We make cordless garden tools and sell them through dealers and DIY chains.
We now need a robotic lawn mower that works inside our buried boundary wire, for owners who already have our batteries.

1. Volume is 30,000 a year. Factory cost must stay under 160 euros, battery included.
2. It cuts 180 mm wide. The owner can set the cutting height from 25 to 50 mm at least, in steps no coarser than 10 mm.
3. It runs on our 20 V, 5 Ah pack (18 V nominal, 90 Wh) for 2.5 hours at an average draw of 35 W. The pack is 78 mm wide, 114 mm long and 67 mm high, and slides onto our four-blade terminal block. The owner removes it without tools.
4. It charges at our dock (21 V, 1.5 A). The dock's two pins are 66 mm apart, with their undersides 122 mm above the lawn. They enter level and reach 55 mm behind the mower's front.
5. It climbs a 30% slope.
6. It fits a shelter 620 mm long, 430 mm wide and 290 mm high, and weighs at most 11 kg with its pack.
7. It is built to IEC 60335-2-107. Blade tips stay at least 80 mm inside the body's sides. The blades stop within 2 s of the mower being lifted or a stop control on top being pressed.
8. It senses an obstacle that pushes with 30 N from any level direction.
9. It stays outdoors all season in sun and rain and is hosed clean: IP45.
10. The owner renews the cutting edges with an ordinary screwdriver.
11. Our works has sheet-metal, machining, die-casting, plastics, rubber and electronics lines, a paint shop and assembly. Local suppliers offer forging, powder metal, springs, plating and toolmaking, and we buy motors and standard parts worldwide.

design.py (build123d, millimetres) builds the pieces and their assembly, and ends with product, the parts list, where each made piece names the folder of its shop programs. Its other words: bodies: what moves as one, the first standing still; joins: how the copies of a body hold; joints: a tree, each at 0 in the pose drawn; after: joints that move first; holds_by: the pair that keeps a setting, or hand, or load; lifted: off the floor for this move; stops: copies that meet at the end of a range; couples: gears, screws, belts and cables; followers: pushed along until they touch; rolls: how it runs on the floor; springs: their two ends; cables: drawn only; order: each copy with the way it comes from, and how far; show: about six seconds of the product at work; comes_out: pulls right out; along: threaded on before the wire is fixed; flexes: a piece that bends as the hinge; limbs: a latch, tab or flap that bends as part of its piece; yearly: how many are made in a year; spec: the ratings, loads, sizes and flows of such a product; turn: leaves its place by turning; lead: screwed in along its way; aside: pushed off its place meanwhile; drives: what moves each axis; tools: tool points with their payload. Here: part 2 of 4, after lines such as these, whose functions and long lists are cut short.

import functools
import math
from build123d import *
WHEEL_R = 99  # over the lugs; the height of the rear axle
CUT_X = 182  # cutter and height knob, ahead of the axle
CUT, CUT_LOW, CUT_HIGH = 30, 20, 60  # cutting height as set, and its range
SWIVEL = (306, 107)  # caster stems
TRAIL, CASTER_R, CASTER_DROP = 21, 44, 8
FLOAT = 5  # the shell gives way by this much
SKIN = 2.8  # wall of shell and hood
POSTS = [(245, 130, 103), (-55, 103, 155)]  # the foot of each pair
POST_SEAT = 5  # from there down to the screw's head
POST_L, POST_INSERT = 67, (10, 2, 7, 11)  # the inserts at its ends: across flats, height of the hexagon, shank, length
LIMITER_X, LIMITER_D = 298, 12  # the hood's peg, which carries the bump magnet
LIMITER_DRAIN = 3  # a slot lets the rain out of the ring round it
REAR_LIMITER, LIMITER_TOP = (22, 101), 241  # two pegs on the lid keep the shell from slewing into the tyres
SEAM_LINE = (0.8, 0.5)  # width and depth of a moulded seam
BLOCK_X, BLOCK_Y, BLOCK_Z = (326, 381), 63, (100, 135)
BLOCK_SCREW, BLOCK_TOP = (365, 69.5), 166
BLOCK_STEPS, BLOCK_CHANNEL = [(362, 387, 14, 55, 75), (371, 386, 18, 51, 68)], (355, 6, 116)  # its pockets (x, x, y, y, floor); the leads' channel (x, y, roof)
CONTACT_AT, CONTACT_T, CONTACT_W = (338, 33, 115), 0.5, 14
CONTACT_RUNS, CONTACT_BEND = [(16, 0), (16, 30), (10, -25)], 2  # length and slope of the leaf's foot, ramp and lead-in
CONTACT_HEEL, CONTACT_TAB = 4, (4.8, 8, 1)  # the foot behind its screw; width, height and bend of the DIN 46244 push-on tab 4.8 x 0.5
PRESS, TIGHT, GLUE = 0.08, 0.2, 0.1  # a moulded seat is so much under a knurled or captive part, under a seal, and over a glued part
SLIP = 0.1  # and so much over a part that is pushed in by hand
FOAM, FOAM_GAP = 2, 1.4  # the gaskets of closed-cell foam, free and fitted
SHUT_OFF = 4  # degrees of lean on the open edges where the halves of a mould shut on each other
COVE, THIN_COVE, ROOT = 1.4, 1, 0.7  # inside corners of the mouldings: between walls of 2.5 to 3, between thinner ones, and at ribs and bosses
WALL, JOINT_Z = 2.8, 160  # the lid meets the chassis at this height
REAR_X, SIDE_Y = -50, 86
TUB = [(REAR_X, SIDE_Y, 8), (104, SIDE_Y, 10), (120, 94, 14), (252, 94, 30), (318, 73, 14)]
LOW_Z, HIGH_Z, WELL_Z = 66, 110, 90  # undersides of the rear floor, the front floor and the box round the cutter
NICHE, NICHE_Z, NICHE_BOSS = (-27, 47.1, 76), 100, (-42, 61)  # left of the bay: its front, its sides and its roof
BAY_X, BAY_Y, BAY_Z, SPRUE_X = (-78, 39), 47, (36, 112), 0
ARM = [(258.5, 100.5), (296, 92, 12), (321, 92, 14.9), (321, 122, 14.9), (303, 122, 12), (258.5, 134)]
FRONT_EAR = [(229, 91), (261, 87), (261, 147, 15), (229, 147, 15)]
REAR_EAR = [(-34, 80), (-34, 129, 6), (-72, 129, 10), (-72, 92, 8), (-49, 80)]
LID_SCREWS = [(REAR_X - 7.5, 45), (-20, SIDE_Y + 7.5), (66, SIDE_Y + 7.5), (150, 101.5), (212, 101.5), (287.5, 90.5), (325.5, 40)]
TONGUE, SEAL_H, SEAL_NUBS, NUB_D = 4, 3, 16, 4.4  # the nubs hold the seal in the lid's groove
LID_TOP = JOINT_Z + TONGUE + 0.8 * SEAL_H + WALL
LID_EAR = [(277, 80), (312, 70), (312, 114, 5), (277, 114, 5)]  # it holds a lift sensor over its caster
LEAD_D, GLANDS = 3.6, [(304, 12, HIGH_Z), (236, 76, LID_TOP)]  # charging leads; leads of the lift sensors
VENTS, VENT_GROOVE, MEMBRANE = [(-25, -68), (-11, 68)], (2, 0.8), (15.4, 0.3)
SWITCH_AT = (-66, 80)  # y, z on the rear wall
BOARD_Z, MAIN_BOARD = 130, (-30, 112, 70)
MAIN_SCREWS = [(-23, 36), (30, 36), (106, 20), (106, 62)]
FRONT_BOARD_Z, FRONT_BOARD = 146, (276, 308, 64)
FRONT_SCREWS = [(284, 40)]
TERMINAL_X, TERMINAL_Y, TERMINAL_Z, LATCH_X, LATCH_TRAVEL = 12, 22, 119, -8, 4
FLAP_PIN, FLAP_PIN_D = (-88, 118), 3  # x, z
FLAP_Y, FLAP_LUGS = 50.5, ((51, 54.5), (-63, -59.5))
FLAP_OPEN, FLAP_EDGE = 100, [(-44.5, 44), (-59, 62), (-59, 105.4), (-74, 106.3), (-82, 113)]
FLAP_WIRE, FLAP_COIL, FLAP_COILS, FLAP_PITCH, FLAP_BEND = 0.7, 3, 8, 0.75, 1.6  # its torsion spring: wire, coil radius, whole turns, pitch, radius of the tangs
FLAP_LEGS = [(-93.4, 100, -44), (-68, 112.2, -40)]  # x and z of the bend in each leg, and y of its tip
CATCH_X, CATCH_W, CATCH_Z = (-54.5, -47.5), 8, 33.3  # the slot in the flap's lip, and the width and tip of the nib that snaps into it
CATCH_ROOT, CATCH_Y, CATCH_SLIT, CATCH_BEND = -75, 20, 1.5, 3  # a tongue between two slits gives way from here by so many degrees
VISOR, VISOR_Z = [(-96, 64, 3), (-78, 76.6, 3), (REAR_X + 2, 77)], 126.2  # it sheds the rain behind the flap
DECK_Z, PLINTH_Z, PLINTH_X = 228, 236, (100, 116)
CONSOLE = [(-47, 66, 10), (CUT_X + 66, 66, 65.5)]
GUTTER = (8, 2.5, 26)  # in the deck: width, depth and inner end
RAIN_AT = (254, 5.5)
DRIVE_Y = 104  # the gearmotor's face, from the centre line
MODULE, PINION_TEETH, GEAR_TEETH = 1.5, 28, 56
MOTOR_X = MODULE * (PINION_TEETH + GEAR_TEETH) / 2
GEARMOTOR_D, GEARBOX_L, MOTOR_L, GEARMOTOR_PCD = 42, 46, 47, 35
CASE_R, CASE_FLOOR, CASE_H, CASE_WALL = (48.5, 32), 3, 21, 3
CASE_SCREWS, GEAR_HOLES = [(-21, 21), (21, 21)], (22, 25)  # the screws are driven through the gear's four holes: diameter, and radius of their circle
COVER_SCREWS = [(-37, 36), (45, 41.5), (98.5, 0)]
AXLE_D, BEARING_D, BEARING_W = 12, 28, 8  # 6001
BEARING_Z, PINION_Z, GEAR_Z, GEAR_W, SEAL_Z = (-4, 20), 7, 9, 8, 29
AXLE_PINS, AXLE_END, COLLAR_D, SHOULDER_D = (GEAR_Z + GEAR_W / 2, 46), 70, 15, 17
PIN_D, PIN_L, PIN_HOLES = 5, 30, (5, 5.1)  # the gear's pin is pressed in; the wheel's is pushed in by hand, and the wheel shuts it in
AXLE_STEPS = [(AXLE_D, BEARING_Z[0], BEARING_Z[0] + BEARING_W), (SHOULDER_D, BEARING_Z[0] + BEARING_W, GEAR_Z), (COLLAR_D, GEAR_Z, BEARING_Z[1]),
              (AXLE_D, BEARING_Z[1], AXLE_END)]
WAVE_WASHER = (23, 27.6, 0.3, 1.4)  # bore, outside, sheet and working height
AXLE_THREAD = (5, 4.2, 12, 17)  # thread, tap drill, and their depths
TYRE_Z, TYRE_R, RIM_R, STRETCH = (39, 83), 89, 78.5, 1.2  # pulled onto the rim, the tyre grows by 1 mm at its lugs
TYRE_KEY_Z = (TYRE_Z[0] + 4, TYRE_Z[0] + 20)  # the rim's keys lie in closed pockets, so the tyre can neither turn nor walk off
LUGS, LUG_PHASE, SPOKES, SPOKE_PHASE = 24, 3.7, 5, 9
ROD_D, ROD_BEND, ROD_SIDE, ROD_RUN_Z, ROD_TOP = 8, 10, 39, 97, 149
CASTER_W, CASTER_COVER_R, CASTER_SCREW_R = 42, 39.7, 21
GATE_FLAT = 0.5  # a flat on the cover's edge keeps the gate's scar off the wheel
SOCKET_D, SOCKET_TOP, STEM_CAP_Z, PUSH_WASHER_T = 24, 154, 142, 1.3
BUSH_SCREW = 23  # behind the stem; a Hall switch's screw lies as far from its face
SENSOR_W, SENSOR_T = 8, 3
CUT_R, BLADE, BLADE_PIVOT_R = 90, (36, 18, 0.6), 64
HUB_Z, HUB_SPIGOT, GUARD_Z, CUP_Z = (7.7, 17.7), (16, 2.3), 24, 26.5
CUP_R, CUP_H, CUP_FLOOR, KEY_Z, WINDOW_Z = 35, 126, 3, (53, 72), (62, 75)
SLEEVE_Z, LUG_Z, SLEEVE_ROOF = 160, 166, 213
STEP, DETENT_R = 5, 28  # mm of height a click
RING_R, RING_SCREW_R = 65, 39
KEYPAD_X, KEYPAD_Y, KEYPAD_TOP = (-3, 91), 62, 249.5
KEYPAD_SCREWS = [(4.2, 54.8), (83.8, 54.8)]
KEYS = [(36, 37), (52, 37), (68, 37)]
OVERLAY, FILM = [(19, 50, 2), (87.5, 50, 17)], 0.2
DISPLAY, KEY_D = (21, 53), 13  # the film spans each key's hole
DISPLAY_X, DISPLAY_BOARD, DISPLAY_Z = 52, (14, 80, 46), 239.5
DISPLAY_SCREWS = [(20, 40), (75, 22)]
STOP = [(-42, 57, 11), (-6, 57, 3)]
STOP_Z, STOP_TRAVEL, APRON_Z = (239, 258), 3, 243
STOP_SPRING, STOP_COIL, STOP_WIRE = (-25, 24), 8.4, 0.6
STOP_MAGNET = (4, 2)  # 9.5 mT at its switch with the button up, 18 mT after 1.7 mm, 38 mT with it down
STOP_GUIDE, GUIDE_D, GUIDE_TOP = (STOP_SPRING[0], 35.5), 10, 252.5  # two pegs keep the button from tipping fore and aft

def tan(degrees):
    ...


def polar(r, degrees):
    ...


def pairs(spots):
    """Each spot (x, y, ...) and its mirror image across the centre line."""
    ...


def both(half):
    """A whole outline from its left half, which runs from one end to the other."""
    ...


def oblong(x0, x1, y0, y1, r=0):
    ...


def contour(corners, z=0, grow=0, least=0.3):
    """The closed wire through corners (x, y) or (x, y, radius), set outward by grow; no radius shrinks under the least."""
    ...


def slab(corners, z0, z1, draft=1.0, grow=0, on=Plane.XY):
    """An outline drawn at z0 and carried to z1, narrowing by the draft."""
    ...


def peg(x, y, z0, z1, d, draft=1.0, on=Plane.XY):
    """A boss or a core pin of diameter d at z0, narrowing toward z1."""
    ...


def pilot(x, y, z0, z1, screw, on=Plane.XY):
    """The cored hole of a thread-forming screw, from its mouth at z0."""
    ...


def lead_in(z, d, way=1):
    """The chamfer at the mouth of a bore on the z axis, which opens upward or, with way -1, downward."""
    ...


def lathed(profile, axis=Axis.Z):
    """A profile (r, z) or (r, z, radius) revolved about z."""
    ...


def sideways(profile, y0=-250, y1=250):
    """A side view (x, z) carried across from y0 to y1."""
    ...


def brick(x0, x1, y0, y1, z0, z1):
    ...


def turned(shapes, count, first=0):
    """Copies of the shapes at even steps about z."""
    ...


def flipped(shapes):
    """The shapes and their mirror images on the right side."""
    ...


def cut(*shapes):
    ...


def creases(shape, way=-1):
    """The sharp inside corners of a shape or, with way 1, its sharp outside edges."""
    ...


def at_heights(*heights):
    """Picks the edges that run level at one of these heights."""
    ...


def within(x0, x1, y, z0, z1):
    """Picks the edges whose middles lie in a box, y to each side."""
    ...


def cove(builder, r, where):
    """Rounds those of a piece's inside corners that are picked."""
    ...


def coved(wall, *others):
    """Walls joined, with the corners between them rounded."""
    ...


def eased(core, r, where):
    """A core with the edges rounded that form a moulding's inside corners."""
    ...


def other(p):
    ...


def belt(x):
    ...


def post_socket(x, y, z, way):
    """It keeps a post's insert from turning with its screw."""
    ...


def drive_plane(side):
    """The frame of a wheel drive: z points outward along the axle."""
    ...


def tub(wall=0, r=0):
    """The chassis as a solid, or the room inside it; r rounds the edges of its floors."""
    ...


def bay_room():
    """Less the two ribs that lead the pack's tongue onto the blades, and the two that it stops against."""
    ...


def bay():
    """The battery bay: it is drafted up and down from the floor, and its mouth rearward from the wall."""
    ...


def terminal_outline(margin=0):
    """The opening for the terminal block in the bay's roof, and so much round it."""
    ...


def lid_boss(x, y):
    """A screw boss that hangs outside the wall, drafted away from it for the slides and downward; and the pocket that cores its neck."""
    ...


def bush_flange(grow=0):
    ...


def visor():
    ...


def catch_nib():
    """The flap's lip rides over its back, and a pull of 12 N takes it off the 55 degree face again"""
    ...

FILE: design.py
def make_chassis():
    (ear_x, ear_y, ear_z), (_, _, rear_z) = POSTS
    sx, sy = SWIVEL
    drives = [drive_plane(side) for side in (1, -1)]
    wall_z = SIDE_Y - DRIVE_Y - 2.5  # inside the side wall, in a drive's frame
    with BuildPart() as chassis:
        add(tub())
        cove(chassis, COVE, at_heights(HIGH_Z, NICHE_Z))
        # front flange, caster arms and the ears for the shell's posts
        add(slab(both([(130, 104, 6), (254, 104, 30), (329, 93, 20)]), JOINT_Z, JOINT_Z - WALL, 1))
        add(flipped([slab(ARM, JOINT_Z, HIGH_Z, 0.6, 0.5), slab(FRONT_EAR, JOINT_Z, ear_z - 3, 1), slab(REAR_EAR, JOINT_Z, rear_z - 3, 1)]))
        cove(chassis, COVE, within(120, 340, 150, HIGH_Z - 1, JOINT_Z))
        bosses, necks = zip(*(lid_boss(x, y) for x, y in pairs(LID_SCREWS)))
        add(list(bosses))
        cut(*necks)
        add(flipped([slab(oblong(x - 1.2, x + 1.2, 70, 100), JOINT_Z - 1, HIGH_Z + 4, 0.55) for x in (272, 282, 292, 302)]))
        nose = sideways([(sx - 10.5, HIGH_Z), (sx + 30, HIGH_Z), (sx + 30, SOCKET_TOP + 2.5), (sx - 10, SOCKET_TOP + 2.5)])
        guard_wall, sunk = slab(both(TUB), 90, JOINT_Z + 1, 0.6, 0.8), lambda edge: edge.center().Z < JOINT_Z
        pockets = [slab(ARM, JOINT_Z + 1, HIGH_Z + WALL, 0.6, 0.5 - WALL), slab(FRONT_EAR, JOINT_Z + 1, ear_z, 1, -WALL),
                   slab(REAR_EAR, JOINT_Z + 1, rear_z, 1, -WALL)]
        arm, *ears = (eased((pocket - guard_wall).solid(), COVE, sunk) for pocket in pockets)
        cut(*flipped([arm - nose, *ears]), tub(WALL, COVE))
        # the tongue that presses the lid's seal
        add(slab(both(TUB), JOINT_Z, JOINT_Z + TONGUE, 2) - slab(both(TUB), JOINT_Z - 0.1, JOINT_Z + TONGUE + 1, -2, -WALL))
        # caster sockets, with the rim round each bush's tail and the boss for its screw
        tail = lambda half: [(sx - 17, sy - half), (sx - 17, sy + half), (sx - BUSH_SCREW - half, sy + half, half - 0.1),
                             (sx - BUSH_SCREW - half, sy - half, half - 0.1)]
        add(flipped([peg(sx, sy, HIGH_Z + 1, SOCKET_TOP + 2.5, SOCKET_D + 5.4, 0.6),
                     slab(tail(9.2), HIGH_Z + 1, HIGH_Z - 2.8) - slab(tail(7.4), HIGH_Z, HIGH_Z - 4,
                             -1).fuse(peg(sx, sy, HIGH_Z, HIGH_Z - 4, 38, -1)),
                     peg(sx - BUSH_SCREW, sy, HIGH_Z + 1, HIGH_Z + 27, 7.6, 0.6),
                     slab(oblong(sx - 21, sx - 12, sy - 1.4, sy + 1.4), HIGH_Z + 1, HIGH_Z + 27, 0.6)]))
        cut(*flipped([eased(peg(sx, sy, HIGH_Z - 1, SOCKET_TOP, SOCKET_D, 0.55), COVE, at_heights(SOCKET_TOP)),
                      pilot(sx - BUSH_SCREW, sy, HIGH_Z - 1, HIGH_Z + 24, 3.5)]))
        add([peg(x, y, z - 1, z + 1.6, 16) for x, y, z in pairs(POSTS)] + [peg(x, y, z - 2, z - POST_SEAT, 11) for x, y, z in pairs(POSTS)])
        cut(*[peg(x, y, z - 6, z + 1, 5.5, 0) for x, y, z in pairs(POSTS)], *[post_socket(x, y, z, 1) for x, y, z in pairs(POSTS)],
            *[peg(x, y, z - 4, z + 1, 3, 0) for x, y, z in pairs([(ear_x + 7, ear_y - 18, ear_z), (ear_x - 7, ear_y - 18, ear_z), (-62, 120, rear_z),
                    (sx - 36, sy + 14, HIGH_Z + 3)])])  # drains
        # battery bay, with the seat of its terminal block, and the visor, the catch and the lugs of its flap
        add(visor())
        cove(chassis, THIN_COVE, within(REAR_X - 1, REAR_X + 2, 78, VISOR_Z - 1, VISOR_Z + 5))
        add([*bay(), catch_nib()])
        pin_x, pin_z = FLAP_PIN
        lug = sideways([(REAR_X + 2, pin_z - 8), (REAR_X + 2, VISOR_Z + 1.5), (pin_x - 5, VISOR_Z + 1.5), (pin_x - 5, pin_z - 5, 4.6)])
        add([lug & slab([(pin_x - 6, y0 + 0.45), (REAR_X + 3, y0), (REAR_X + 3, y1), (pin_x - 6, y1 - 0.45)], pin_z - 10, pin_z + 12, 0)
             for y0, y1 in FLAP_LUGS])
        cove(chassis, ROOT, lambda edge: within(pin_x - 6, REAR_X + 2, 70, pin_z - 9, VISOR_Z + 1)(edge) and abs(edge.center().Y) > BAY_Y + 3)
        add(slab(terminal_outline(2.7), BAY_Z[1] - 2, TERMINAL_Z - FOAM_GAP, 0.6))
        cove(chassis, COVE, within(LATCH_X - 5, TERMINAL_X + 15, 30, BAY_Z[1] - 1, BAY_Z[1]))
        add([peg(TERMINAL_X, y, BAY_Z[1] - 1, TERMINAL_Z, 7.5) for y in (-TERMINAL_Y, TERMINAL_Y)])
        cut(bay_room(), peg(pin_x, pin_z, -70, 70, FLAP_PIN_D - PRESS, 0, Plane.XZ), slab(terminal_outline(), BAY_Z[1] - 5, TERMINAL_Z, -0.6),
            *[pilot(TERMINAL_X, y, TERMINAL_Z + 1, BAY_Z[1] - 1.2, 2.9) for y in (-TERMINAL_Y, TERMINAL_Y)])
        # seats of the wheel drives
        add([peg(MOTOR_X, 0, wall_z, -5, 56.6, 1, plane) for plane in drives]
            + [peg(x, y, wall_z, 0, 8.9, 0.7, plane) for plane in drives for x, y in pairs(CASE_SCREWS)])
        cove(chassis, COVE, lambda edge: edge.is_closed and abs(abs(edge.center().Y) - SIDE_Y) < 2)
        cut(*[peg(MOTOR_X, 0, -9.9, wall_z - 4, 48.5, 0.6, plane) for plane in drives],
            *[peg(MOTOR_X, 0, -4, -10, 51.3, 0.6, plane) for plane in drives],
            *[pilot(x, y, 1, -18, 4.2, plane) for plane in drives for x, y in pairs(CASE_SCREWS)])
        # the cutter's well: wiper seat with a lip that keeps the wiper, guide tube, two keyways and a slot for the motor's lead
        shoulder = CUT_LOW + CUP_Z + KEY_Z[0]
        add([peg(CUT_X, 0, WELL_Z + 1, WELL_Z - 1, 84), peg(CUT_X, 0, WELL_Z + 1, shoulder, 85.6),
             peg(CUT_X, 0, shoulder - 1, JOINT_Z - 2, 83.4, 0.55), slab(oblong(CUT_X - 46, CUT_X + 46, -6.4, 6.4, 2), WELL_Z + 1, JOINT_Z - 2, 0.55)])
        cove(chassis, ROOT, within(CUT_X - 47, CUT_X + 47, 47, WELL_Z + 1, JOINT_Z))
        cut(peg(CUT_X, 0, WELL_Z - 2, WELL_Z + 1, 78.95, 0), peg(CUT_X, 0, WELL_Z, WELL_Z + 7, 79.4, 0.6),
            peg(CUT_X, 0, WELL_Z, shoulder + 1, 2 * CUP_R + 0.6, 0), peg(CUT_X, 0, shoulder, JOINT_Z, 76.6, -0.55),
            slab(oblong(CUT_X - 42.4, CUT_X + 42.4, -3.15, 3.15), shoulder, JOINT_Z, -0.55),
            slab(oblong(CUT_X - 4.5, CUT_X + 4.5, 30, 46), shoulder + 8, JOINT_Z, -1),
            *[slab(oblong(x - 1, x + 1, -3.6, 3.6), WELL_Z - 2, shoulder - 3) for x in (CUT_X - 43.2, CUT_X + 43.2)])
        # ribs round the well and across the floors
        ribs = [Pos(CUT_X, 0, 0) * rib for rib in turned([slab(oblong(40.5, 92, -1.1, 1.1), WELL_Z + 1, HIGH_Z + 12, 0.55)], 4, 45)]
        ribs += [slab(oblong(x - 1.1, x + 1.1, -100, 100), HIGH_Z + 1, HIGH_Z + 9, 0.55)
                 for x in (124, 292)] + flipped([slab(oblong(x - 1.1, x + 1.1, BAY_Y - 1, 100), LOW_Z - 2, LOW_Z + 20, 0.55) for x in (6, 34)])
        ribs += flipped([slab(oblong(x - 1.2, x + 1.2, 85, 100), HIGH_Z + 1, JOINT_Z - 1, 0.55) for x in (140, 165, 200, 222)])
        add([rib & tub(WALL / 2) for rib in ribs])
        # bosses for the boards
        feet = [(x, y, BAY_Z[1] - 1 if abs(y) < BAY_Y else HIGH_Z + 1, BOARD_Z) for x, y in pairs(MAIN_SCREWS)] + [(x, y, HIGH_Z + 1, FRONT_BOARD_Z)
                for x, y in pairs(FRONT_SCREWS)]
        add([peg(x, y, top, foot, 6.4, -0.6) for x, y, foot, top in feet])
        cut(*[pilot(x, y, top + 1, max(foot + 2, top - 24), 2.9) for x, y, foot, top in feet],
            *[pilot(x, y, JOINT_Z + 1, JOINT_Z - 11, 4.2) for x, y in pairs(LID_SCREWS)])
        # under the rear floor: breather spigots, three spare bosses, and the sprue's pad and stub
        add([peg(x, y, LOW_Z + 1, LOW_Z - 8, 20.2, 0.6) for x, y in VENTS] + [peg(23, y, LOW_Z + 1, LOW_Z - 6, 8) for y in (-76, 76)]
            + [peg(*NICHE_BOSS, NICHE_Z + 1, NICHE_Z - 8, 10), peg(SPRUE_X, 0, BAY_Z[0] + 2, BAY_Z[0] - 0.2, 8),
               peg(SPRUE_X, 0, BAY_Z[0], CATCH_Z, 4.6)])
        cut(*[peg(x, y, LOW_Z - 9, LOW_Z, 16) for x, y in VENTS], *[peg(x, y, LOW_Z - 1, LOW_Z + 4, 3, 0) for x, y in VENTS],
            *[pilot(23, y, LOW_Z - 7, LOW_Z - 1, 3.5) for y in (-76, 76)], peg(*NICHE_BOSS, NICHE_Z - 9, NICHE_Z, 5.6))
        cut(*[peg(x, y, z - 1, z + 4, 10, 0) for x, y, z in pairs(GLANDS[:1])])
        cut(switch_plane() * slab(oblong(-11.7, 11.7, -8.7, 8.7, 1), 0, 3, 0), switch_plane() * slab(oblong(-9.7, 9.7, -6.5, 6.5), -5, 1, 0))
    return chassis.part


def switch_plane():
    return Plane((REAR_X + 2.7, *SWITCH_AT), (0, 1, 0), (-1, 0, 0))


def console(wall=0):
    top = sideways([(-60, 150), (260, 150), (260, DECK_Z - wall), (PLINTH_X[1] - wall / 3, DECK_Z - wall), (PLINTH_X[0] - wall / 3, PLINTH_Z - wall),
                    (-60, PLINTH_Z - wall)])
    return slab(both(CONSOLE), LID_TOP - 1 - wall, PLINTH_Z + 1, 1.2, -wall) & top


def gutter(wall=0):
    """It leads the rain from the knob's well out under the scale ring"""
    wide, deep, start = GUTTER
    trough = slab(oblong(CUT_X - wide / 2, CUT_X + wide / 2, start, RING_R + wide, 3), DECK_Z + 1, DECK_Z - deep - wall, 2, wall)
    return eased(trough, COVE + wall, at_heights(DECK_Z - deep - wall))


def stop_guide(play=0):
    """The left one of the pegs that guide the stop button."""
    return peg(*STOP_GUIDE, PLINTH_Z - 1, GUIDE_TOP + (STOP_TRAVEL + 0.5 if play else 0), GUIDE_D + play, 0.55)


def stop_sensors():
    return pairs([(STOP_SPRING[0], STOP_SPRING[1] + BUSH_SCREW)])


def sensor_cheeks(x, y, z, angle):
    """Two ribs under a ceiling at z; they hold a Hall sensor's face on its spot"""
    gap = SENSOR_W / 2 + SLIP / 2
    return [Pos(x, y, 0) * rib.rotate(Axis.Z, angle) for rib in flipped([slab(oblong(-10, 3, gap, gap + 1.6), z + 0.5, z - SENSOR_T + 0.5)])]


def rear_limiter(low):
    """On the left: the peg that stands in a hole of the shell's deck, its two webs, and its core."""
    x, y = REAR_LIMITER
    d = LIMITER_D + 2 * tan(0.55) * (belt(x) - SKIN - low)
    slope = slab([(y - 45, 150), (y + 9, 150), (y + 9, 226), (y - 5, 226), (y - 45, 192)], -100, 100, 0, on=Plane.YZ)
    webs = [Pos(x, y, 0) * slab(oblong(0, 46, -1.3, 1.3), low, 227, 0.55).rotate(Axis.Z, angle - 90) & slope for angle in (-28, 28)]
    return [peg(x, y, low, LIMITER_TOP, d, 0.55), *webs], peg(x, y, low - 1, LIMITER_TOP - 2.5, d - 4.6, 0.55)


def height_stop(inside, z0, z1, angle):
    """A block in the shape of a sector; two of them fill what the knob's range leaves of a turn."""
    half = (360 - knob_turn(CUT_LOW) + knob_turn(CUT_HIGH)) / 4
    return slab([(r, way * r * tan(half)) for r, way in ((inside, -1), (21.6, -1), (21.6, 1), (inside, 1))], z0, z1, 0.55).rotate(Axis.Z, angle)


def make_lid():
    low, under = JOINT_Z + 0.5, LID_TOP - WALL
    (sx, sy), (limiter, core) = SWIVEL, rear_limiter(low)
    with BuildPart() as lid:
        add(coved(slab(both(TUB), low, LID_TOP, 1, 2.9), console(), *flipped(limiter)))  # with the rear limiters
        add([peg(x, y, JOINT_Z, JOINT_Z + 4.5, 11) for x, y in pairs(LID_SCREWS)])
        # the ears for the lift sensors
        add(flipped([slab(LID_EAR, low, low + WALL), peg(sx - BUSH_SCREW, sy, low + 1, low + 9, 6.8), *sensor_cheeks(sx, sy, low, 0)]))
        cut(slab(both(TUB), JOINT_Z - 1, under, 1, 0.7), *flipped([core, pilot(sx - BUSH_SCREW, sy, low - 1, low + 7.5, 2.9)]))
        add(slab(both(TUB), under + 0.5, low, 1, -3.4) - slab(both(TUB), JOINT_Z, under + 1, 1, -5.2))
        cove(lid, THIN_COVE, at_heights(under))
        cut(eased((console(2.5) - gutter(2.5)).solid(), COVE, lambda edge: edge.center().Z > DECK_Z - 6), gutter(),
            slab(oblong(PLINTH_X[1] - 0.2, PLINTH_X[1] - 0.2 + SEAM_LINE[0], -70, 70), DECK_Z + 1, DECK_Z - SEAM_LINE[1], 2))
        cut(*[peg(x, y, JOINT_Z - 1, JOINT_Z + 5, 4.6, 0) for x, y in pairs(LID_SCREWS)],
            *[peg(x, y, JOINT_Z + 4.5, LID_TOP + 1, 9, -1) for x, y in pairs(LID_SCREWS)])
        # bearing of the height sleeve, its stop, the detent's blind boss and the scale ring's bosses
        roof = SLEEVE_ROOF + 2.5
        ring_spots = [(CUT_X + x, y) for x, y in (polar(RING_SCREW_R, a) for a in (60, 180, 300))]
        add([peg(CUT_X, 0, DECK_Z - 1, roof + 0.3, 27.6), peg(CUT_X, 0, DECK_Z - 1, DECK_Z + 3, 30),
             Pos(CUT_X, 0, 0) * height_stop(12.5, DECK_Z - 2, roof + 0.6, 180),
             peg(CUT_X + DETENT_R, 0, DECK_Z - 1, DECK_Z + 3, 9.6),
             peg(CUT_X + DETENT_R, 0, DECK_Z - 1, roof + 1.3, 11), *[peg(x, y, DECK_Z - 1, roof + 2, 6.6) for x, y in ring_spots]])
        cove(lid, THIN_COVE, within(CUT_X - 16, CUT_X + 34, 16, DECK_Z - 0.1, DECK_Z + 0.1))
        cove(lid, THIN_COVE, within(CUT_X - 35, CUT_X + 35, 35, DECK_Z - 2.6, DECK_Z - 2.4))
        cut(peg(CUT_X, 0, roof, DECK_Z + 1, 22.3, -0.5), Pos(CUT_X, 0, 0) * lead_in(roof + 0.3, 22.3, -1),
            peg(CUT_X, 0, DECK_Z + 0.3, DECK_Z + 4, 25, 0),
            peg(CUT_X + DETENT_R, 0, roof, roof + 14.5, 5.95, 0),
            *[pilot(x, y, DECK_Z + 1, roof + 3.8, 2.9) for x, y in ring_spots])
        # bosses of the keypad, the way for its lead, and the pegs and sensor seats of the stop button
        add([peg(x, y, PLINTH_Z - 1, PLINTH_Z - 12, 7.6) for x, y in pairs(KEYPAD_SCREWS)]
            + [peg(x, y, PLINTH_Z - 1, PLINTH_Z + 7, 6.6) for x, y in pairs([STOP_SPRING])]
            + flipped([stop_guide(), *sensor_cheeks(*stop_sensors()[0], PLINTH_Z - 2.5, 90)]))
        cut(*[pilot(x, y, PLINTH_Z + 1, PLINTH_Z - 10, 3.5) for x, y in pairs(KEYPAD_SCREWS)],
            *[pilot(x, y, PLINTH_Z - 3, PLINTH_Z + 5, 2.9) for x, y in pairs([STOP_SPRING])],
            *[peg(x, y, PLINTH_Z - 3, GUIDE_TOP - 2, GUIDE_D - 4, 0.55) for x, y in pairs([STOP_GUIDE])],
            slab(oblong(16, 38, -18, 18, 4), PLINTH_Z - 4, PLINTH_Z + 1, 0))
        # the ring that limits the shell's float, the bump sensor's seat and blind boss, and holes for glands and rain electrodes
        add([peg(LIMITER_X, 0, LID_TOP - 1, LID_TOP + 6, LIMITER_D + 2 * FLOAT + 5.6), peg(LIMITER_X, BUSH_SCREW, LID_TOP - 1, LID_TOP + 6.5, 6.8),
             *sensor_cheeks(LIMITER_X, 0, under, -90)])
        cove(lid, THIN_COVE, within(LIMITER_X - 20, LIMITER_X + 20, 30, LID_TOP - 0.1, LID_TOP + 0.1))
        cut(eased(peg(LIMITER_X, 0, LID_TOP, LID_TOP + 7, LIMITER_D + 2 * FLOAT, -0.6), ROOT, at_heights(LID_TOP)),
            slab(oblong(LIMITER_X - LIMITER_DRAIN / 2, LIMITER_X + LIMITER_DRAIN / 2, -20, 0), LID_TOP, LID_TOP + 7, -1),
            *[peg(x, y, z - 4, z + 1, 10, 0) for x, y, z in pairs(GLANDS[1:])],
            *[peg(x, y, under - 1, LID_TOP + 1, 4.2, 0) for x, y in pairs([RAIN_AT])], pilot(LIMITER_X, BUSH_SCREW, under - 1, under + 7.5, 2.9))
    return lid.part


def make_lid_seal():
    with BuildPart() as seal:
        add(slab(both(TUB), 0, SEAL_H, 0, 0.1))
        cut(slab(both(TUB), -1, SEAL_H + 1, 0, -WALL - 0.1))
        fillet(seal.faces().filter_by(Axis.Z).edges(), 0.9)
        middle = contour(both(TUB), 0, -WALL / 2)
        add([peg(*tuple(middle @ ((k + 0.5) / SEAL_NUBS))[:2], 1, SEAL_H - 0.4, NUB_D, 0) for k in range(SEAL_NUBS)])
    return seal.part

def make_gland():
    bore, waist = (LEAD_D - 0.5) / 2, 5.4  # lead and hole squeeze its wall by a sixth
    with BuildPart() as gland:
        add(lathed([(bore, 3), (9, 3), (10, 2), (10, 0), (waist, 0), (waist, -WALL), (6.4, -WALL), (6.4, -WALL - 0.6), (4, -WALL - 4),
                    (bore, -WALL - 4)]))
    return gland.part


def make_terminal_gasket():
    with BuildPart() as gasket:
        with BuildSketch():
            add(Face(contour(terminal_outline(3.1))))
            add(Face(contour(terminal_outline())), mode=Mode.SUBTRACT)
        extrude(amount=FOAM, dir=(0, 0, 1))
    return gasket.part


def make_vent_cap():
    (wide, deep), floor, top = VENT_GROOVE, 2.6, 10.6
    with BuildPart() as cap:
        add(lathed([(0, 0), (11.6, 0, 1), (12, 9), (13, 9), (13, top), (9.85, top), (9.7, floor), (0, floor)]))
        # air passes over the flange, down the wall and under the spigot's end
        cut(sideways([(4, floor - deep), (10.8, floor - deep), (10.8, top - deep), (14, top - deep), (14, top + 1), (4, top + 1)], -wide / 2, wide / 2))
    return cap.part


def make_shell_post():
    _, head, shank, long = POST_INSERT
    with BuildPart() as post:  # 70 Shore A; the four together give way by 1 mm for 4 N
        add(lathed([(2, head), (8, head), (6.5, POST_L - head), (2, POST_L - head)]))
        cut(peg(0, 0, 0, long, shank, 0), peg(0, 0, POST_L, POST_L - long, shank, 0))
    return post.part


def flap_bodies(wall=0):
    """The hood and its wing."""
    x = FLAP_PIN[0] - 5
    hood = slab(oblong(-FLAP_Y, FLAP_Y, BAY_Z[0] - 3.4, FLAP_PIN[1] + 6, 3), -44 + wall, x + wall, 0.6, -wall, Plane.YZ)
    wing = slab(oblong(FLAP_Y - 8, 103, 66, 105, 3), -58 + wall, x + wall + 0.6, 1, -wall, Plane.YZ)
    return [hood, wing.split(Plane((x + 1.12 * wall, FLAP_Y + 2, 0), z_dir=(1, -0.48, 0)), Keep.TOP)]


def flap_room():
    return Solid.fuse(*(eased(room, THIN_COVE - 0.1, lambda edge: edge.center().X < -60) for room in flap_bodies(2)))


def flap_edge(grow=0):
    """All that lies ahead of the flap's edge in side view."""
    return slab([*FLAP_EDGE, (FLAP_EDGE[-1][0], 200), (20, 200), (20, -20), (FLAP_EDGE[0][0], -20)], -250, 250, 0, grow, Plane.XZ)


def catch_slots():
    """The slot for the nib, and the slits that free the tongue."""
    top, slit = BAY_Z[0] - 0.5, CATCH_Y + CATCH_SLIT / 2
    return [brick(*CATCH_X, -CATCH_W / 2 - 0.4, CATCH_W / 2 + 0.4, 0, top),
            *[brick(CATCH_ROOT, FLAP_EDGE[0][0] + 1, y - CATCH_SLIT / 2, y + CATCH_SLIT / 2, 0, top) for y in (-slit, slit)]]


def make_battery_flap():
    pin_x, pin_z = FLAP_PIN
    with BuildPart() as flap:
        add(flap_bodies())
        cut(flap_room())
        cut(flap_edge())
        cut(brick(pin_x - 8, -70, -FLAP_Y + 2.7, FLAP_Y - 2.7, pin_z + 2, 130))
        add([slab(oblong(y - 0.9, y + 0.9, 56, 72), pin_x - 4, BAY_X[0], 0.6, on=Plane.YZ) for y in (-45, 45)])  # they meet the bay's mouth
        cut(peg(pin_x, pin_z, -60, 60, FLAP_PIN_D + 0.25, 0, Plane.XZ), *catch_slots())
    return flap.part


def flap_spring_legs():
    """Each leg as its tip, its bend and the point where it meets the coil. The coil winds up as the flap opens."""
    (pin_x, pin_z), legs = FLAP_PIN, []
    ends = (-FLAP_Y - 1.3, -FLAP_Y - 1.3 - FLAP_PITCH * (FLAP_COILS + 0.8))
    for (x, z, tip), y, hand in zip(FLAP_LEGS, ends, (1, -1)):
        angle = math.degrees(math.atan2(z - pin_z, x - pin_x) + hand * math.acos(FLAP_COIL / math.hypot(x - pin_x, z - pin_z)))
        dx, dz = polar(FLAP_COIL, angle)
        legs.append([Vector(x, tip, z), Vector(x, y, z), Vector(pin_x + dx, y, pin_z + dz)])
    return legs


def make_flap_spring():
    legs = flap_spring_legs()
    span = (-legs[0][2].Y - FLAP_WIRE / 2 - 0.02, -legs[1][2].Y + FLAP_WIRE / 2 + 0.02)
    with BuildPart() as spring:
        add(peg(*FLAP_PIN, *span, 2 * FLAP_COIL + FLAP_WIRE + 0.04, 0, Plane.XZ)
            - peg(*FLAP_PIN, *span, 2 * FLAP_COIL - FLAP_WIRE - 0.04, 0, Plane.XZ))
        for leg in legs:
            with BuildLine() as path:
                FilletPolyline(*leg, radius=FLAP_BEND)
            with BuildSketch(Plane(leg[0], z_dir=(0, 1, 0))):
                Circle(FLAP_WIRE / 2)
            sweep(path=path.line)
    return spring.part


# ======== Keypad and stop button
def make_keypad_housing():
    (x0, x1), low = KEYPAD_X, PLINTH_Z + FOAM_GAP
    plan, apron = oblong(x0, x1, -KEYPAD_Y, KEYPAD_Y, 3), both([(STOP[0][0] - 4.5, KEYPAD_Y - 0.2, 15), (x0 + 4, KEYPAD_Y - 0.2)])
    with BuildPart() as housing:
        add([slab(plan, low, KEYPAD_TOP, 2), slab(apron, low, APRON_Z, 2)])
        chamfer(housing.faces().sort_by(Axis.Z)[-1].edges(), 0.6)
        cut(slab(plan, low - 1, KEYPAD_TOP - 2.4, 2, -2.2))
        add([slab(oblong(x - 6, x + 6, y - 6, y + 6, 2), KEYPAD_TOP - 1, low, 0.6) for x, y in pairs(KEYPAD_SCREWS)])
        add([peg(x, y, KEYPAD_TOP - 1, DISPLAY_Z + 1.6, 5.2) for x, y in pairs(DISPLAY_SCREWS)])
        cove(housing, THIN_COVE, lambda edge: edge.center().X > x0 + 1.5)
        add([peg(x, y, low + 1, PLINTH_Z, 7) for x, y in pairs(KEYPAD_SCREWS)])
        cut(slab(both(STOP), low - 1, APRON_Z - 2.2, 1, 2.3), slab(both(STOP), low, APRON_Z + 1, 0, 0.3))
        cut(*[peg(x, y, KEYPAD_TOP + 1, PLINTH_Z + 3.5, 7.6) for x, y in pairs(KEYPAD_SCREWS)],
            *[peg(x, y, PLINTH_Z - 1, PLINTH_Z + 4, 3.9, 0) for x, y in pairs(KEYPAD_SCREWS)],
            *[pilot(x, y, DISPLAY_Z, KEYPAD_TOP - 1.6, 2.2) for x, y in pairs(DISPLAY_SCREWS)])
        cut(slab(both(OVERLAY), KEYPAD_TOP - FILM, KEYPAD_TOP + 1, 0, 0.2), slab(oblong(x1 - 3.8, x1 + 1, -0.6, 0.6), KEYPAD_TOP - 1, KEYPAD_TOP + 1, 0))
        cut(slab(window_outline(0), KEYPAD_TOP - 4, KEYPAD_TOP, 0), *[peg(x, y, KEYPAD_TOP - 4, KEYPAD_TOP, KEY_D, 0) for x, y in pairs(KEYS)])
    return housing.part


def make_keypad_overlay():
    with BuildPart() as overlay:
        with BuildSketch():
            add(Face(contour(both(OVERLAY))))
            add(Face(contour(window_outline(2.1))), mode=Mode.SUBTRACT)
        extrude(amount=FILM, dir=(0, 0, 1))
    return overlay.part


def window_outline(margin=2):
    """The display's opening in the housing, and so much round it."""
    long, wide = (size / 2 + margin for size in DISPLAY)
    return oblong(DISPLAY_X - long, DISPLAY_X + long, -wide, wide, 1 + margin / 2)


def make_display_window():
    with BuildPart() as window:
        extrude(Face(contour(window_outline())), amount=FILM, dir=(0, 0, 1))
    return window.part


def gasket_outlines():
    (x0, x1), (sx, sy) = KEYPAD_X, KEYPAD_SCREWS[0]
    ex = KEYPAD_SCREWS[1][0]
    inner = both([(x0 + 4, sy - 7, 1), (sx + 7, sy - 7, 4), (sx + 7, KEYPAD_Y - 4, 1), (ex - 7, KEYPAD_Y - 4, 1), (ex - 7, sy - 7, 4),
                  (x1 - 4, sy - 7, 1)])
    return oblong(x0, x1, -KEYPAD_Y, KEYPAD_Y, 3), inner


def make_keypad_gasket():
    outer, inner = gasket_outlines()
    with BuildPart() as gasket:
        with BuildSketch():
            add(Face(contour(outer)))
            add(Face(contour(inner)), mode=Mode.SUBTRACT)
            with Locations(*pairs(KEYPAD_SCREWS)):
                Circle(3.6, mode=Mode.SUBTRACT)
        extrude(amount=FOAM, dir=(0, 0, 1))
    return gasket.part


def stop_body(wall=0):
    low, top = STOP_Z
    body = Solid.make_loft([contour(both(STOP), z, grow - wall, THIN_COVE + 0.3 if wall else 0.3)
                            for z, grow in ((low - wall, 0), (top - 4 - wall / 2, -0.4), (top - wall, -2.6 + wall / 4))], ruled=True)
    notch = lambda z, back, half: contour([(0, -half - 3), (0, half + 3), (back, half - 2), (back, 2 - half)], z, wall)
    return body - Solid.make_loft([notch(APRON_Z + 4 - wall, -11, 12), notch(top + 1, -17, 18)], ruled=True)


def make_stop_button():
    low, top = STOP_Z
    with BuildPart() as button:
        add([stop_body(), slab(both(STOP), low, APRON_Z - 2.2, 0, 1.8)])
        cove(button, THIN_COVE, lambda edge: edge.center().Z > APRON_Z)
        cut(eased(stop_body(2), THIN_COVE, lambda edge: edge.center().Z > low))
        (back, *_), (front, *_), y = *STOP, STOP_GUIDE[1]
        add(flipped([(slab(oblong(back, front, y - 0.85, y + 0.85), top - 1, low, 0.55) & stop_body(1)) - stop_guide(0.3)]))  # they run on the pegs
        cove(button, ROOT, lambda edge: abs(abs(edge.center().Y) - y) < 1.5 and back + 1.5 < edge.center().X < front - 1.5)
        add([peg(x, y, top - 1, low + 0.6, 7.6, 0.6) for x, y in stop_sensors()]
            + [peg(x, y, top - 1, top - 7, 6.6) for x, y in pairs([STOP_SPRING])])  # magnets and springs
        cove(button, ROOT, lambda edge: edge.is_closed and at_heights(top - 2)(edge))
        cut(*[peg(x, y, low, low + 0.6 + STOP_MAGNET[1], STOP_MAGNET[0] + GLUE, 0) for x, y in stop_sensors()],
            *[peg(x, y, low + 1, top - 2, 3.2, 0.6) for x, y in stop_sensors()], *[peg(x, y, top - 8, top - 2, 3.6) for x, y in pairs([STOP_SPRING])])
    return button.part


def make_stop_spring():
    with BuildPart() as spring:
        with BuildSketch():
            Circle(STOP_COIL / 2)
            Circle(STOP_COIL / 2 - STOP_WIRE, mode=Mode.SUBTRACT)
        extrude(amount=STOP_Z[1] - 2 - PLINTH_Z)
    return spring.part


# ======== Charging block
def block_body(wall=0, reach=0):
    """The charging block as a solid: a tray with two stepped pockets and a channel under it."""
    (x0, x1), (z0, z1) = BLOCK_X, BLOCK_Z
    side = sideways([(x0 - 5, z0 + 12 + wall), (x0 + 6, z0 + 4 + wall), (354, z0 + 4 + wall), (358, z0 + wall), (450, z0 + wall), (450, 150),
                     (x0 - 5, 150)])
    tops = [z0, BLOCK_STEPS[0][-1]]
    steps = [slab(oblong(back, front + reach, y0, y1, 1.5), top + 1 + wall, floor + wall, 1, -wall)
             for (back, front, y0, y1, floor), top in zip(BLOCK_STEPS, tops)]
    end, half, roof = BLOCK_CHANNEL
    channel = slab(oblong(x0 - 10, end, -half, half), z0 - 2, roof + wall, 1, wall)
    return [(slab(oblong(x0, x1 + reach, -BLOCK_Y, BLOCK_Y, 3), z1 + wall, z0 - 1, 1, -wall) & side) - channel, *flipped(steps)]


def block_room(wall):
    return block_body(wall, 40)


def block_fronts():
    """All that lies behind the open front of the tray, and behind that of its pockets."""
    behind = lambda x, z: sideways([(300, 50), (x + (50 - z) * tan(SHUT_OFF), 50), (x + (200 - z) * tan(SHUT_OFF), 200), (300, 200)])
    return [behind(BLOCK_X[1] - 0.3, BLOCK_Z[1]), *[behind(BLOCK_STEPS[0][1] - 0.3, BLOCK_Z[0])] * 4]


def make_charging_block():
    (x0, x1), (z0, z1) = BLOCK_X, BLOCK_Z
    cx, cy, cz = CONTACT_AT
    with BuildPart() as block:
        add([body & front for body, front in zip(block_body(), block_fronts())])
        add(flipped([slab(oblong(BLOCK_SCREW[0] - 7, BLOCK_SCREW[0] + 7, BLOCK_Y - 2, BLOCK_SCREW[1] + 6.5, 3), z1, z1 - 2.5, 0),
                     peg(*BLOCK_SCREW, z1, BLOCK_TOP, 11.6, 0.7)]))
        cut(*block_room(2.3))
        # each contact lies on a boss, between two cheeks that keep it from turning
        cheeks = [slab(oblong(cx - 3, cx + 11, y - 0.9, y + 0.9), z0 + 5, cz + 2, 0.55) for y in (cy - CONTACT_W / 2 - 0.9, cy + CONTACT_W / 2 + 0.9)]
        add(flipped([peg(cx, cy, z0 + 5, cz, 8), *cheeks]))
        cut(*[pilot(x, y, cz + 1, z0 + 5.5, 2.9) for x, y in pairs([(cx, cy)])],
            *[peg(x, y, BLOCK_TOP - 3, BLOCK_TOP + 1, 3.9, 0) for x, y in pairs([BLOCK_SCREW])],
            *[peg(x, y, BLOCK_TOP - 2.5, z1 - 3, 7.1, -0.7) for x, y in pairs([BLOCK_SCREW])],
            slab(oblong(358.5, 365, -7, 7, 3), z0 - 1, z0 + 4, 0))
    return block.part


def make_charging_contact():
    with BuildPart() as contact:
        with BuildSketch(Plane.XZ):
            edges, spot = [], Vector(-CONTACT_HEEL, CONTACT_T / 2)
            for (length, slope), (_, after) in zip(CONTACT_RUNS, CONTACT_RUNS[1:] + CONTACT_RUNS[-1:]):
                edges.append(Edge.make_line(spot, spot + Vector(polar(length, slope))))
                spot = edges[-1] @ 1
                if after != slope:
                    chord = 2 * (CONTACT_BEND + CONTACT_T / 2) * math.sin(math.radians(abs(after - slope) / 2))
                    edges.append(Edge.make_tangent_arc(spot, edges[-1] % 1, spot + Vector(polar(chord, (slope + after) / 2))))
                    spot = edges[-1] @ 1
            make_face([beside(e, way * CONTACT_T / 2) for e in edges for way in (1, -1)]
                      + [Edge.make_line(*(beside(e, way * CONTACT_T / 2) @ end for way in (1, -1))) for e, end in ((edges[0], 0), (edges[-1], 1))])
        extrude(amount=CONTACT_W / 2, both=True)
        # the lead is pushed onto this tab, so that the screw and the plastic carry no current
        wide, high, bend = CONTACT_TAB
        with BuildSketch(Plane.XZ):
            with Locations((-CONTACT_HEEL, bend + CONTACT_T)):
                Circle(bend + CONTACT_T)
                Circle(bend, mode=Mode.SUBTRACT)
                Rectangle(5, 5, align=Align.MAX, mode=Mode.INTERSECT)
            with Locations((-CONTACT_HEEL - bend, bend + CONTACT_T)):
                Rectangle(CONTACT_T, high, align=(Align.MAX, Align.MIN))
        extrude(amount=wide / 2, both=True)
        cut(peg(0, 0, -1, 1, 3.2, 0))
    return contact.part


def beside(edge, by):
    """A line or arc in the XY plane, moved to its left."""
    spots = [edge @ t + Vector(-(edge % t).Y, (edge % t).X) * by for t in (0, 0.5, 1)]
    return Edge.make_line(spots[0], spots[2]) if edge.geom_type == GeomType.LINE else Edge.make_three_point_arc(*spots)


# ======== Wheel drives
def case_outline(z, grow=0):
    """Round the gear and round the pinion, joined by tangents."""
    big, small = (r + grow for r in CASE_R)
    lean = math.degrees(math.acos((big - small) / MOTOR_X))
    a, b = Vector(*polar(big, lean), z), Vector(*polar(small, lean), z) + Vector(MOTOR_X, 0)
    return Wire([Edge.make_three_point_arc(a, (-big, 0, z), other(a)), Edge.make_line(other(a), other(b)),
                 Edge.make_three_point_arc(other(b), (MOTOR_X + small, 0, z), b), Edge.make_line(b, a)])


def case_wall(z0, z1, grow=0, draft=1):
    return Solid.make_loft([case_outline(z0, grow), case_outline(z1, grow - tan(draft) * abs(z1 - z0))], ruled=True)


def cover_screws():
    return pairs(COVER_SCREWS[:2]) + COVER_SCREWS[2:]


def motor_screws():
    return [(MOTOR_X + x, y) for x, y in (polar(GEARMOTOR_PCD / 2, a) for a in (45, 135, 225, 315))]


def make_gear_case():
    skirt, rim = SIDE_Y - DRIVE_Y + 1, CASE_H - FOAM_GAP
    with BuildPart() as case:
        add([case_wall(rim, skirt, 0, 0.6), *[peg(x, y, rim, CASE_H - 15, 8.4, 0.6) for x, y in cover_screws()]])
        add([peg(x, y, rim, CASE_H, 8.4) - case_wall(rim - 1, CASE_H + 1, 0.3) for x, y in cover_screws()])  # the cover stands on these, beside its gasket
        add(flipped([slab(oblong(29, 32, 39.5, 46), rim, -5, 0.6)]))  # skid rib
        cut(case_wall(CASE_H + 1, CASE_FLOOR, -CASE_WALL, 0.6), case_wall(skirt - 1, 0, -CASE_WALL + 0.1, 0.6))
        cove(case, COVE, at_heights(0, CASE_FLOOR))
        # seat of the inner bearing and its wave washer; spigot that carries the O-ring into the chassis wall
        seat, floor = BEARING_Z[0] + BEARING_W, BEARING_Z[0] - WAVE_WASHER[3]
        add([peg(0, 0, 1, floor - 2.8, BEARING_D + 5.4), peg(0, 0, 2, seat, BEARING_D + 5.4), peg(MOTOR_X, 0, 1, -7.2, 50.9, 0.6),
             peg(MOTOR_X, 0, -7, -16, 48.05, 0.5)])
        cove(case, COVE, at_heights(0))
        cut(peg(0, 0, floor, 6, BEARING_D + SLIP, 0), lead_in(seat, BEARING_D + SLIP),
            eased(peg(MOTOR_X, 0, 0, -17, GEARMOTOR_D + 0.8, -0.6), ROOT, at_heights(0)), peg(MOTOR_X, 0, -1, 4, 26.1, 0))
        cut(*[peg(x, y, -1, 4, 4.5, 0) for x, y in motor_screws() + pairs(CASE_SCREWS)],
            *[pilot(x, y, CASE_H + 1, CASE_H - 12, 3.5) for x, y in cover_screws()])
    return case.part


def gear_gasket_outline(grow=0):
    """The case's outline as four round corners."""
    big, small = (r + grow for r in CASE_R)
    c = (big - small) / MOTOR_X
    return both([(x, (big - x * c) / math.sqrt(1 - c * c), r - 0.1) for x, r in ((-big, big), (MOTOR_X + small, small))])


def make_gear_gasket():
    with BuildPart() as gasket:
        with BuildSketch():
            add(Face(contour(gear_gasket_outline(0.1))))
            add(Face(contour(gear_gasket_outline(-CASE_WALL))), mode=Mode.SUBTRACT)
        extrude(amount=FOAM, dir=(0, 0, 1))
    return gasket.part


def make_gear_cover():
    top, seat = CASE_H + CASE_WALL, BEARING_Z[1] + BEARING_W
    with BuildPart() as cover:
        add([case_wall(CASE_H, top), *[peg(x, y, CASE_H, top, 8.4) for x, y in cover_screws()],
             case_wall(CASE_H + 1, CASE_H - 3, -CASE_WALL - 0.15)
             - eased(case_wall(CASE_H - 4, CASE_H, -CASE_WALL - 1.7).solid(), THIN_COVE, at_heights(CASE_H))])
        add([lathed([(0, BEARING_Z[1]), (16.6, BEARING_Z[1]), (16.7, top - 1), (16.5, seat + 1.5), (13.7, seat + 3.5, COVE), (13.6, SEAL_Z + 7.5),
                     (0, SEAL_Z + 7.5)]), peg(MOTOR_X, 0, top - 1, 30.5, 17)])
        cove(cover, THIN_COVE, at_heights(top))
        add(turned([slab([(15, -0.9), (40, -0.9), (40, 0.9), (15, 0.9)], top - 1, seat + 1, 1)
                    & lathed([(0, 0), (40, 0), (40, top), (16, seat + 1), (0, seat + 1)])], 6, 30))
        cut(peg(0, 0, BEARING_Z[1] - 1, seat, BEARING_D + SLIP, 0), peg(0, 0, seat - 1, SEAL_Z + 1, 19, 0),
            peg(0, 0, SEAL_Z, SEAL_Z + 9, 22 - TIGHT, 0),
            lead_in(BEARING_Z[1], BEARING_D + SLIP, -1), lead_in(SEAL_Z + 7.5, 22 - TIGHT), peg(MOTOR_X, 0, CASE_H - 1, 28, 12),
            *[peg(x, y, CASE_H - 0.5, top + 1, 3.9, 0) for x, y in cover_screws()])
    return cover.part


def gear_outline(teeth, z, backlash=0.12):
    """Involute teeth at 20 degrees; a tooth stands on +x."""
    pitch = MODULE * teeth / 2
    base, root, tip = pitch * math.cos(math.radians(20)), pitch - 1.25 * MODULE, pitch + MODULE
    involute = lambda r: math.sqrt(max((r / base) ** 2 - 1, 0)) - math.acos(min(base / r, 1))
    half = lambda r: math.degrees((math.pi * MODULE / 2 - backlash) / (2 * pitch) + involute(pitch) - involute(r))
    edges = []
    for k in range(teeth):
        at = lambda r, way, k=k: Vector(*polar(r, 360 * k / teeth + way * half(r)), z)
        edges += [Edge.make_three_point_arc(at(root, -1), at(pitch, -1), at(tip, -1)), Edge.make_line(at(tip, -1), at(tip, 1)),
                  Edge.make_three_point_arc(at(tip, 1), at(pitch, 1), at(root, 1)), Edge.make_line(at(root, 1), at(root, -1, k + 1))]
    return Wire(edges)


def flatted(d, flat):
    """A shaft's section with a flat on +x."""
    half = math.sqrt(d * d / 4 - flat * flat)
    return Face(Wire([Edge.make_three_point_arc((flat, half), (-d / 2, 0), (flat, -half)), Edge.make_line((flat, -half), (flat, half))]))


def make_pinion():
    with BuildPart() as pinion:
        with BuildSketch():
            add(Face(gear_outline(PINION_TEETH, 0)))
            with PolarLocations(11.5, 6):
                Circle(3.5, mode=Mode.SUBTRACT)
            add(flatted(10.05, 4.025), mode=Mode.SUBTRACT)  # the gearmotor's shaft is 10 with a flat at 9; retaining compound keeps the pinion on it
        extrude(amount=GEAR_W + 3, dir=(0, 0, 1))
    return pinion.part


def pin_slot(z):
    """The slot that takes the torque from a cross pin at z; the funnel at its mouth centres the pin."""
    outline = oblong(-PIN_L / 2 - 0.2, PIN_L / 2 + 0.2, 0.02 - PIN_D / 2, PIN_D / 2 - 0.02)
    return slab(outline, z + PIN_D / 2, z - 5, -0.55) + slab(outline, z - 4.2, z - 2.4, 45, 1.6)


def make_wheel_gear():
    hole, circle = GEAR_HOLES
    with BuildPart() as gear:  # 56 MPa at the roots of its teeth under the drive's peak torque
        with BuildSketch():
            add(Face(gear_outline(GEAR_TEETH, 0)).rotate(Axis.Z, 180 / GEAR_TEETH))
            with PolarLocations(circle, 4, 45):
                Circle(hole / 2, mode=Mode.SUBTRACT)
            Circle(COLLAR_D / 2 + 0.025, mode=Mode.SUBTRACT)
            RectangleRounded(PIN_L + 1, PIN_D + 0.05, 0.5, mode=Mode.SUBTRACT)
        extrude(amount=GEAR_W, dir=(0, 0, 1))
    return gear.part


def make_axle():
    d, drill, deep, drilled = AXLE_THREAD
    with BuildPart() as axle:
        add([peg(0, 0, z0, z1, size, 0) for size, z0, z1 in AXLE_STEPS])
        ends = [(AXLE_D, BEARING_Z[0]), (COLLAR_D, BEARING_Z[1]), (AXLE_D, AXLE_END)]
        chamfer(axle.edges().filter_by(GeomType.CIRCLE).filter_by(lambda e: (round(2 * e.radius), round(e.center().Z)) in ends), 0.5)
        cut(lathed([(0, AXLE_END - drilled - drill / 2 / tan(59)), (drill / 2, AXLE_END - drilled), (drill / 2, AXLE_END - deep),
                    (d / 2, AXLE_END - deep), (d / 2, AXLE_END), (0, AXLE_END)]))
        cut(*[peg(0, z, -10, 10, hole, 0, Plane.YZ) for z, hole in zip(AXLE_PINS, PIN_HOLES)])
    return axle.part


def make_wheel():
    inner, outer = TYRE_Z
    pin, end, bore, r = AXLE_PINS[1], AXLE_END + 0.3, RIM_R - 2.6, AXLE_D / 2 + 0.08
    with BuildPart() as wheel:
        add(lathed([(r + 0.14, pin - 4), (9.2, pin - 4), (9.4, pin + 3), (30, pin + 3), (RIM_R - 6, inner + 1), (RIM_R - 0.1, inner + 1),
                    (RIM_R, TYRE_KEY_Z[0]), (RIM_R - 0.55, outer - 2), (bore - 0.3, outer - 2), (bore - 1, outer - 3.6), (bore - 1, outer - 3.8),
                    (bore - 0.3, outer - 4.3), (bore - 0.8, inner + 3.8), (RIM_R - 6, inner + 3.8), (30, pin + 5.8), (9.4, pin + 5.8), (9.2, end),
                    (r + 0.14, end), (r, pin + 10)]))
        add(slab(oblong(-19.5, 19.5, -7, 7, 3), pin + 4, pin - 4) - peg(0, 0, pin - 5, pin + 5, 15, 0))
        add(turned([slab(oblong(9, bore, -1, 1), inner + 2, pin + 19, 0.5)
                    & lathed([(0, pin + 4.5), (30, pin + 4.5), (RIM_R - 6, inner + 2.5), (RIM_R, inner + 2.5), (RIM_R, 90), (0, 90)])], 10))
        add(turned([slab(oblong(RIM_R - 1.5, RIM_R + 2, -1.5, 1.5), *TYRE_KEY_Z, 0.55)], 12, 15))  # keys for the tyre
        cut(pin_slot(pin))
    return wheel.part


def make_tyre():
    inner, outer = TYRE_Z
    middle = (inner + outer) / 2
    lug = [(TYRE_R - 1, -3.6), (WHEEL_R - 0.02, -1.5, 0.8), (WHEEL_R - 0.02, 1.5, 0.8), (TYRE_R - 1, 3.6)]
    with BuildPart() as tyre:
        add(lathed([(RIM_R - STRETCH, inner), (TYRE_R, inner, 1), (TYRE_R, outer, 1), (RIM_R - 0.6, outer), (RIM_R - 0.6, outer - 2),
                    (RIM_R - STRETCH - 0.55, outer - 4)]))
        add(turned([slab(lug, middle, outer - 0.6, 0)], LUGS, LUG_PHASE) + turned([slab(lug, middle, inner + 0.6, 0)], LUGS, LUG_PHASE + 180 / LUGS))
        cut(*turned([slab(oblong(RIM_R - 4, RIM_R + 2, -1.5, 1.5), *TYRE_KEY_Z, 0)], 12, 15))
    return tyre.part


def cap_body(wall=0):
    """The wheel cap as a solid: a dish with a centre cone and five spokes, turned to its crown and rim."""
    face, edge = TYRE_Z[1] + 1 - wall, RIM_R - 0.9 - wall
    dish = lathed([(0, face - 20), (80, face - 20), (80, face + 3.5 + wall / 8), (57 - wall / 4, face - 8, 4), (55 - wall / 4, face - 8.4, 20),
                   (42, face - 11.5, 4), (29 - wall / 3, face - 11.5, THIN_COVE), (19 - wall / 3, face + 3), (0, face + 3.6)])
    spoke = lambda z, start, inner, outer: contour([(start, -inner, 0.8 * inner), (84, -outer), (84, outer), (start, inner, 0.8 * inner)], z,
            -wall * 0.75)
    spokes = turned([Solid.make_loft([spoke(face - 12.5, 32.5, 13, 25.5), spoke(face + 7, 39.2, 6.3, 6.7)], ruled=True)], SPOKES, SPOKE_PHASE)
    body = dish.fuse(*spokes) & peg(0, 0, 0, 120, 2 * RIM_R, 0)
    crown = lathed([(0, face - 21), (edge, face - 21), (edge, face - 0.6), (edge - 0.6, face), (73.2 - wall / 4, face), (72.3 - wall / 4, face - 0.3),
                    (71 - wall, face + 0.4), (30, face - 2.5), (26, face - 2.5), (22, face + 5), (0, face + 5)])
    return (body if wall else body.fillet(THIN_COVE, creases(body))) & crown


def make_wheel_cap():
    seat, bore = TYRE_Z[1] - 2, RIM_R - 2.6
    with BuildPart() as cap:
        add(cap_body())
        cut(eased(cap_body(2.2), THIN_COVE, lambda edge: seat - 10 < edge.center().Z and math.hypot(edge.center().X, edge.center().Y) < 66),
            lathed([(bore - 1, 0), (90, 0), (90, seat), (bore - 1, seat)]), peg(0, 0, 0, seat - 14, 170, 0))
        # the skirt, whose six barbs snap behind the bead in the wheel's rim
        add(lathed([(bore - 2.9, seat + 1.5), (bore + 0.5, seat + 1.5), (bore + 0.5, seat), (bore - 1.05, seat), (bore - 1.15, seat - 6),
                    (bore - 2.8, seat - 6)]))
        barb = lathed([(bore - 1.7, seat - 1.32), (bore - 0.32, seat - 2.3), (bore - 0.32, seat - 3), (bore - 1.7, seat - 5.8)])
        add([barb & brick(x - half, x + half, -RIM_R, RIM_R, 0, seat) for x, half in ((-57, 6), (0, 9), (57, 6))])
    return cap.part


# ======== Casters
def rod_path(side):
    """Stem, over to the side, down past the wheel and into its hub."""
    return [(0, 0, ROD_TOP), (0, 0, ROD_RUN_Z), (0, -side * ROD_SIDE, ROD_RUN_Z), (-TRAIL, -side * ROD_SIDE, CASTER_R), (-TRAIL, side * 21, CASTER_R)]


def make_caster_rod_left():
    with BuildPart() as rod:
        with BuildLine() as path:
            FilletPolyline(*rod_path(1), radius=ROD_BEND)
        with BuildSketch(Plane.XY.offset(ROD_TOP)):
            Circle(ROD_D / 2)
        sweep(path=path.line)
    return rod.part


def make_caster_rod_right():
    with BuildPart() as rod:
        add(mirror(make_caster_rod_left(), Plane.XZ, mode=Mode.PRIVATE))
    return rod.part


def make_caster_bush():
    top = STEM_CAP_Z - PUSH_WASHER_T - CASTER_DROP
    with BuildPart() as bush:
        extrude(Face(bush_flange().moved(Pos(0, 0, HIGH_Z - 2.5))), amount=2.5, dir=(0, 0, 1))
        add([peg(0, 0, HIGH_Z - 1, top, SOCKET_D - 0.15, 0.55),
             lathed([(0, HIGH_Z - 3.5), (10, HIGH_Z - 3.5), (13, HIGH_Z - 2.4), (0, HIGH_Z - 2.4)])])
        cut(peg(0, 0, top + 1, HIGH_Z - 0.5, 19.6, 0.6) - peg(0, 0, HIGH_Z - 1, top + 2, 13.2, 0.6))
        add(turned([slab(oblong(6, 10.5, -0.9, 0.9), HIGH_Z - 1, top - 1, 0.6)], 4))
        cut(peg(0, 0, HIGH_Z - 4, top + 1, ROD_D + 0.2, -0.5), peg(-BUSH_SCREW, 0, HIGH_Z - 4, HIGH_Z + 1, 3.9, 0))
    return bush.part


def make_stem_cap():
    low = STEM_CAP_Z
    with BuildPart() as cap:  # carries the nose's weight; the magnet in it clings to the rod, and the socket's roof shuts it in
        add(lathed([(ROD_D / 2, low), (6.8, low), (6.6, SOCKET_TOP - 3), (4.5, SOCKET_TOP - 0.5), (2, SOCKET_TOP), (0, SOCKET_TOP), (0, ROD_TOP + 3),
                    (3.05, ROD_TOP + 3), (3.05, ROD_TOP),
                    ((ROD_D - PRESS) / 2, ROD_TOP), ((ROD_D - PRESS) / 2, low + 0.6)]))
    return cap.part


def caster_face(z, wall=0):
    """The three hollows between the spokes of a caster's side, which lies at z and looks up."""
    hollow = lathed([(16 - wall, z + 1), (18 - wall, z - 3.5 - wall), (30 + wall, z - 3.5 - wall), (33.5 + wall, z + 1)])
    spokes = turned([Solid.extrude(Face(Plane.YZ * contour([(-3 + wall / 2, z + 2 - wall), (3 - wall / 2, z + 2 - wall), (8 - wall / 2, z - 5 - wall),
            (-8 + wall / 2, z - 5 - wall)])), (40, 0, 0))], 3, 60)
    return hollow.cut(*spokes).solids()


def caster_side(z, r):
    """A side of the wheel as a 2.2 mm skin, with its hub."""
    skin = lathed([(0, z - 7), (r, z - 7), (r, z - 0.6), (CASTER_R - 6, z), (15, z), (14.5, z + 4), (10, z + 6.5), (0, z + 6.5)]).cut(*caster_face(z))
    return skin - lathed([(0, z - 9), (r + 1, z - 9), (r + 1, z - 2.2), (12.6, z - 2.2), (12.3, z + 2.6), (9.3, z + 4.3),
                          (0, z + 4.3)]).cut(*caster_face(z, 2.2))


def make_caster_wheel():
    half, bore = CASTER_W / 2, CASTER_COVER_R + 0.3
    spots = [polar(CASTER_SCREW_R, a) for a in (0, 120, 240)]
    with BuildPart() as wheel:
        with BuildSketch(Plane.XZ):
            with BuildLine():
                ThreePointArc((CASTER_R - 1.6, 3.5 - half), (CASTER_R, 0), (CASTER_R - 1.6, half - 3.5))
                TangentArc((CASTER_R - 1.6, half - 3.5), (bore - 0.6, half - 0.6), tangent=(-0.18, 1))
                TangentArc((CASTER_R - 1.6, 3.5 - half), (bore + 0.8, 1 - half), tangent=(-0.18, -1))
                Polyline((bore - 0.6, half - 0.6), (bore - 1.6, half - 2.2), (bore - 0.4, half - 3.6), (bore, 1 - half), (bore + 0.8, 1 - half))
            make_face()
        revolve(axis=Axis.Z)
        add(caster_side(half, bore - 0.6))
        add([peg(0, 0, half + 5, -4, 13.4, 0.6), *[peg(x, y, half - 4.5, 10 - half, 6.4, 0.55) for x, y in spots]])
        cut(*[peg(x, y, half, 1, 3.2, 0.55) for x, y in spots], peg(0, 0, -5, half + 4, ROD_D + 0.7, 0.5),
            *[pilot(x, y, 9 - half, 19 - half, 2.9) for x, y in spots])
    return wheel.part

def make_caster_cover():
    half = CASTER_W / 2
    spots = [polar(CASTER_SCREW_R, a) for a in (0, 120, 240)]
    with BuildPart() as cover:
        add(caster_side(half, CASTER_COVER_R))
        cut(brick(CASTER_COVER_R - GATE_FLAT, CASTER_R, -10, 10, 0, CASTER_W))
        add([peg(0, 0, half + 5, 5.6, 13.4, 0.6), *[peg(x, y, half - 4.5, half - 10, 10.4, 1) for x, y in spots]])
        cut(peg(0, 0, half + 7, 5, ROD_D + 0.55, 0.5), *[peg(x, y, half, half - 8, 6.6) for x, y in spots],
            *[peg(x, y, half - 11, half - 7, 3.2, 0) for x, y in spots])
    return cover.part


# ======== Cutter and its lift
def make_blade():
    length, width, thick = BLADE
    reach = math.sqrt(CUT_R ** 2 - (width / 2) ** 2) - BLADE_PIVOT_R
    with BuildPart() as blade:
        with BuildSketch(Plane.YZ.offset(round(reach, 1))):
            Polygon((-width / 2, 0), (width / 2, 0), (width / 2 - thick / tan(20), thick), (thick / tan(20) - width / 2, thick), align=None)
        extrude(amount=-length)
        cut(peg(0, 0, -1, 1, 5.3, 0))
    return blade.part
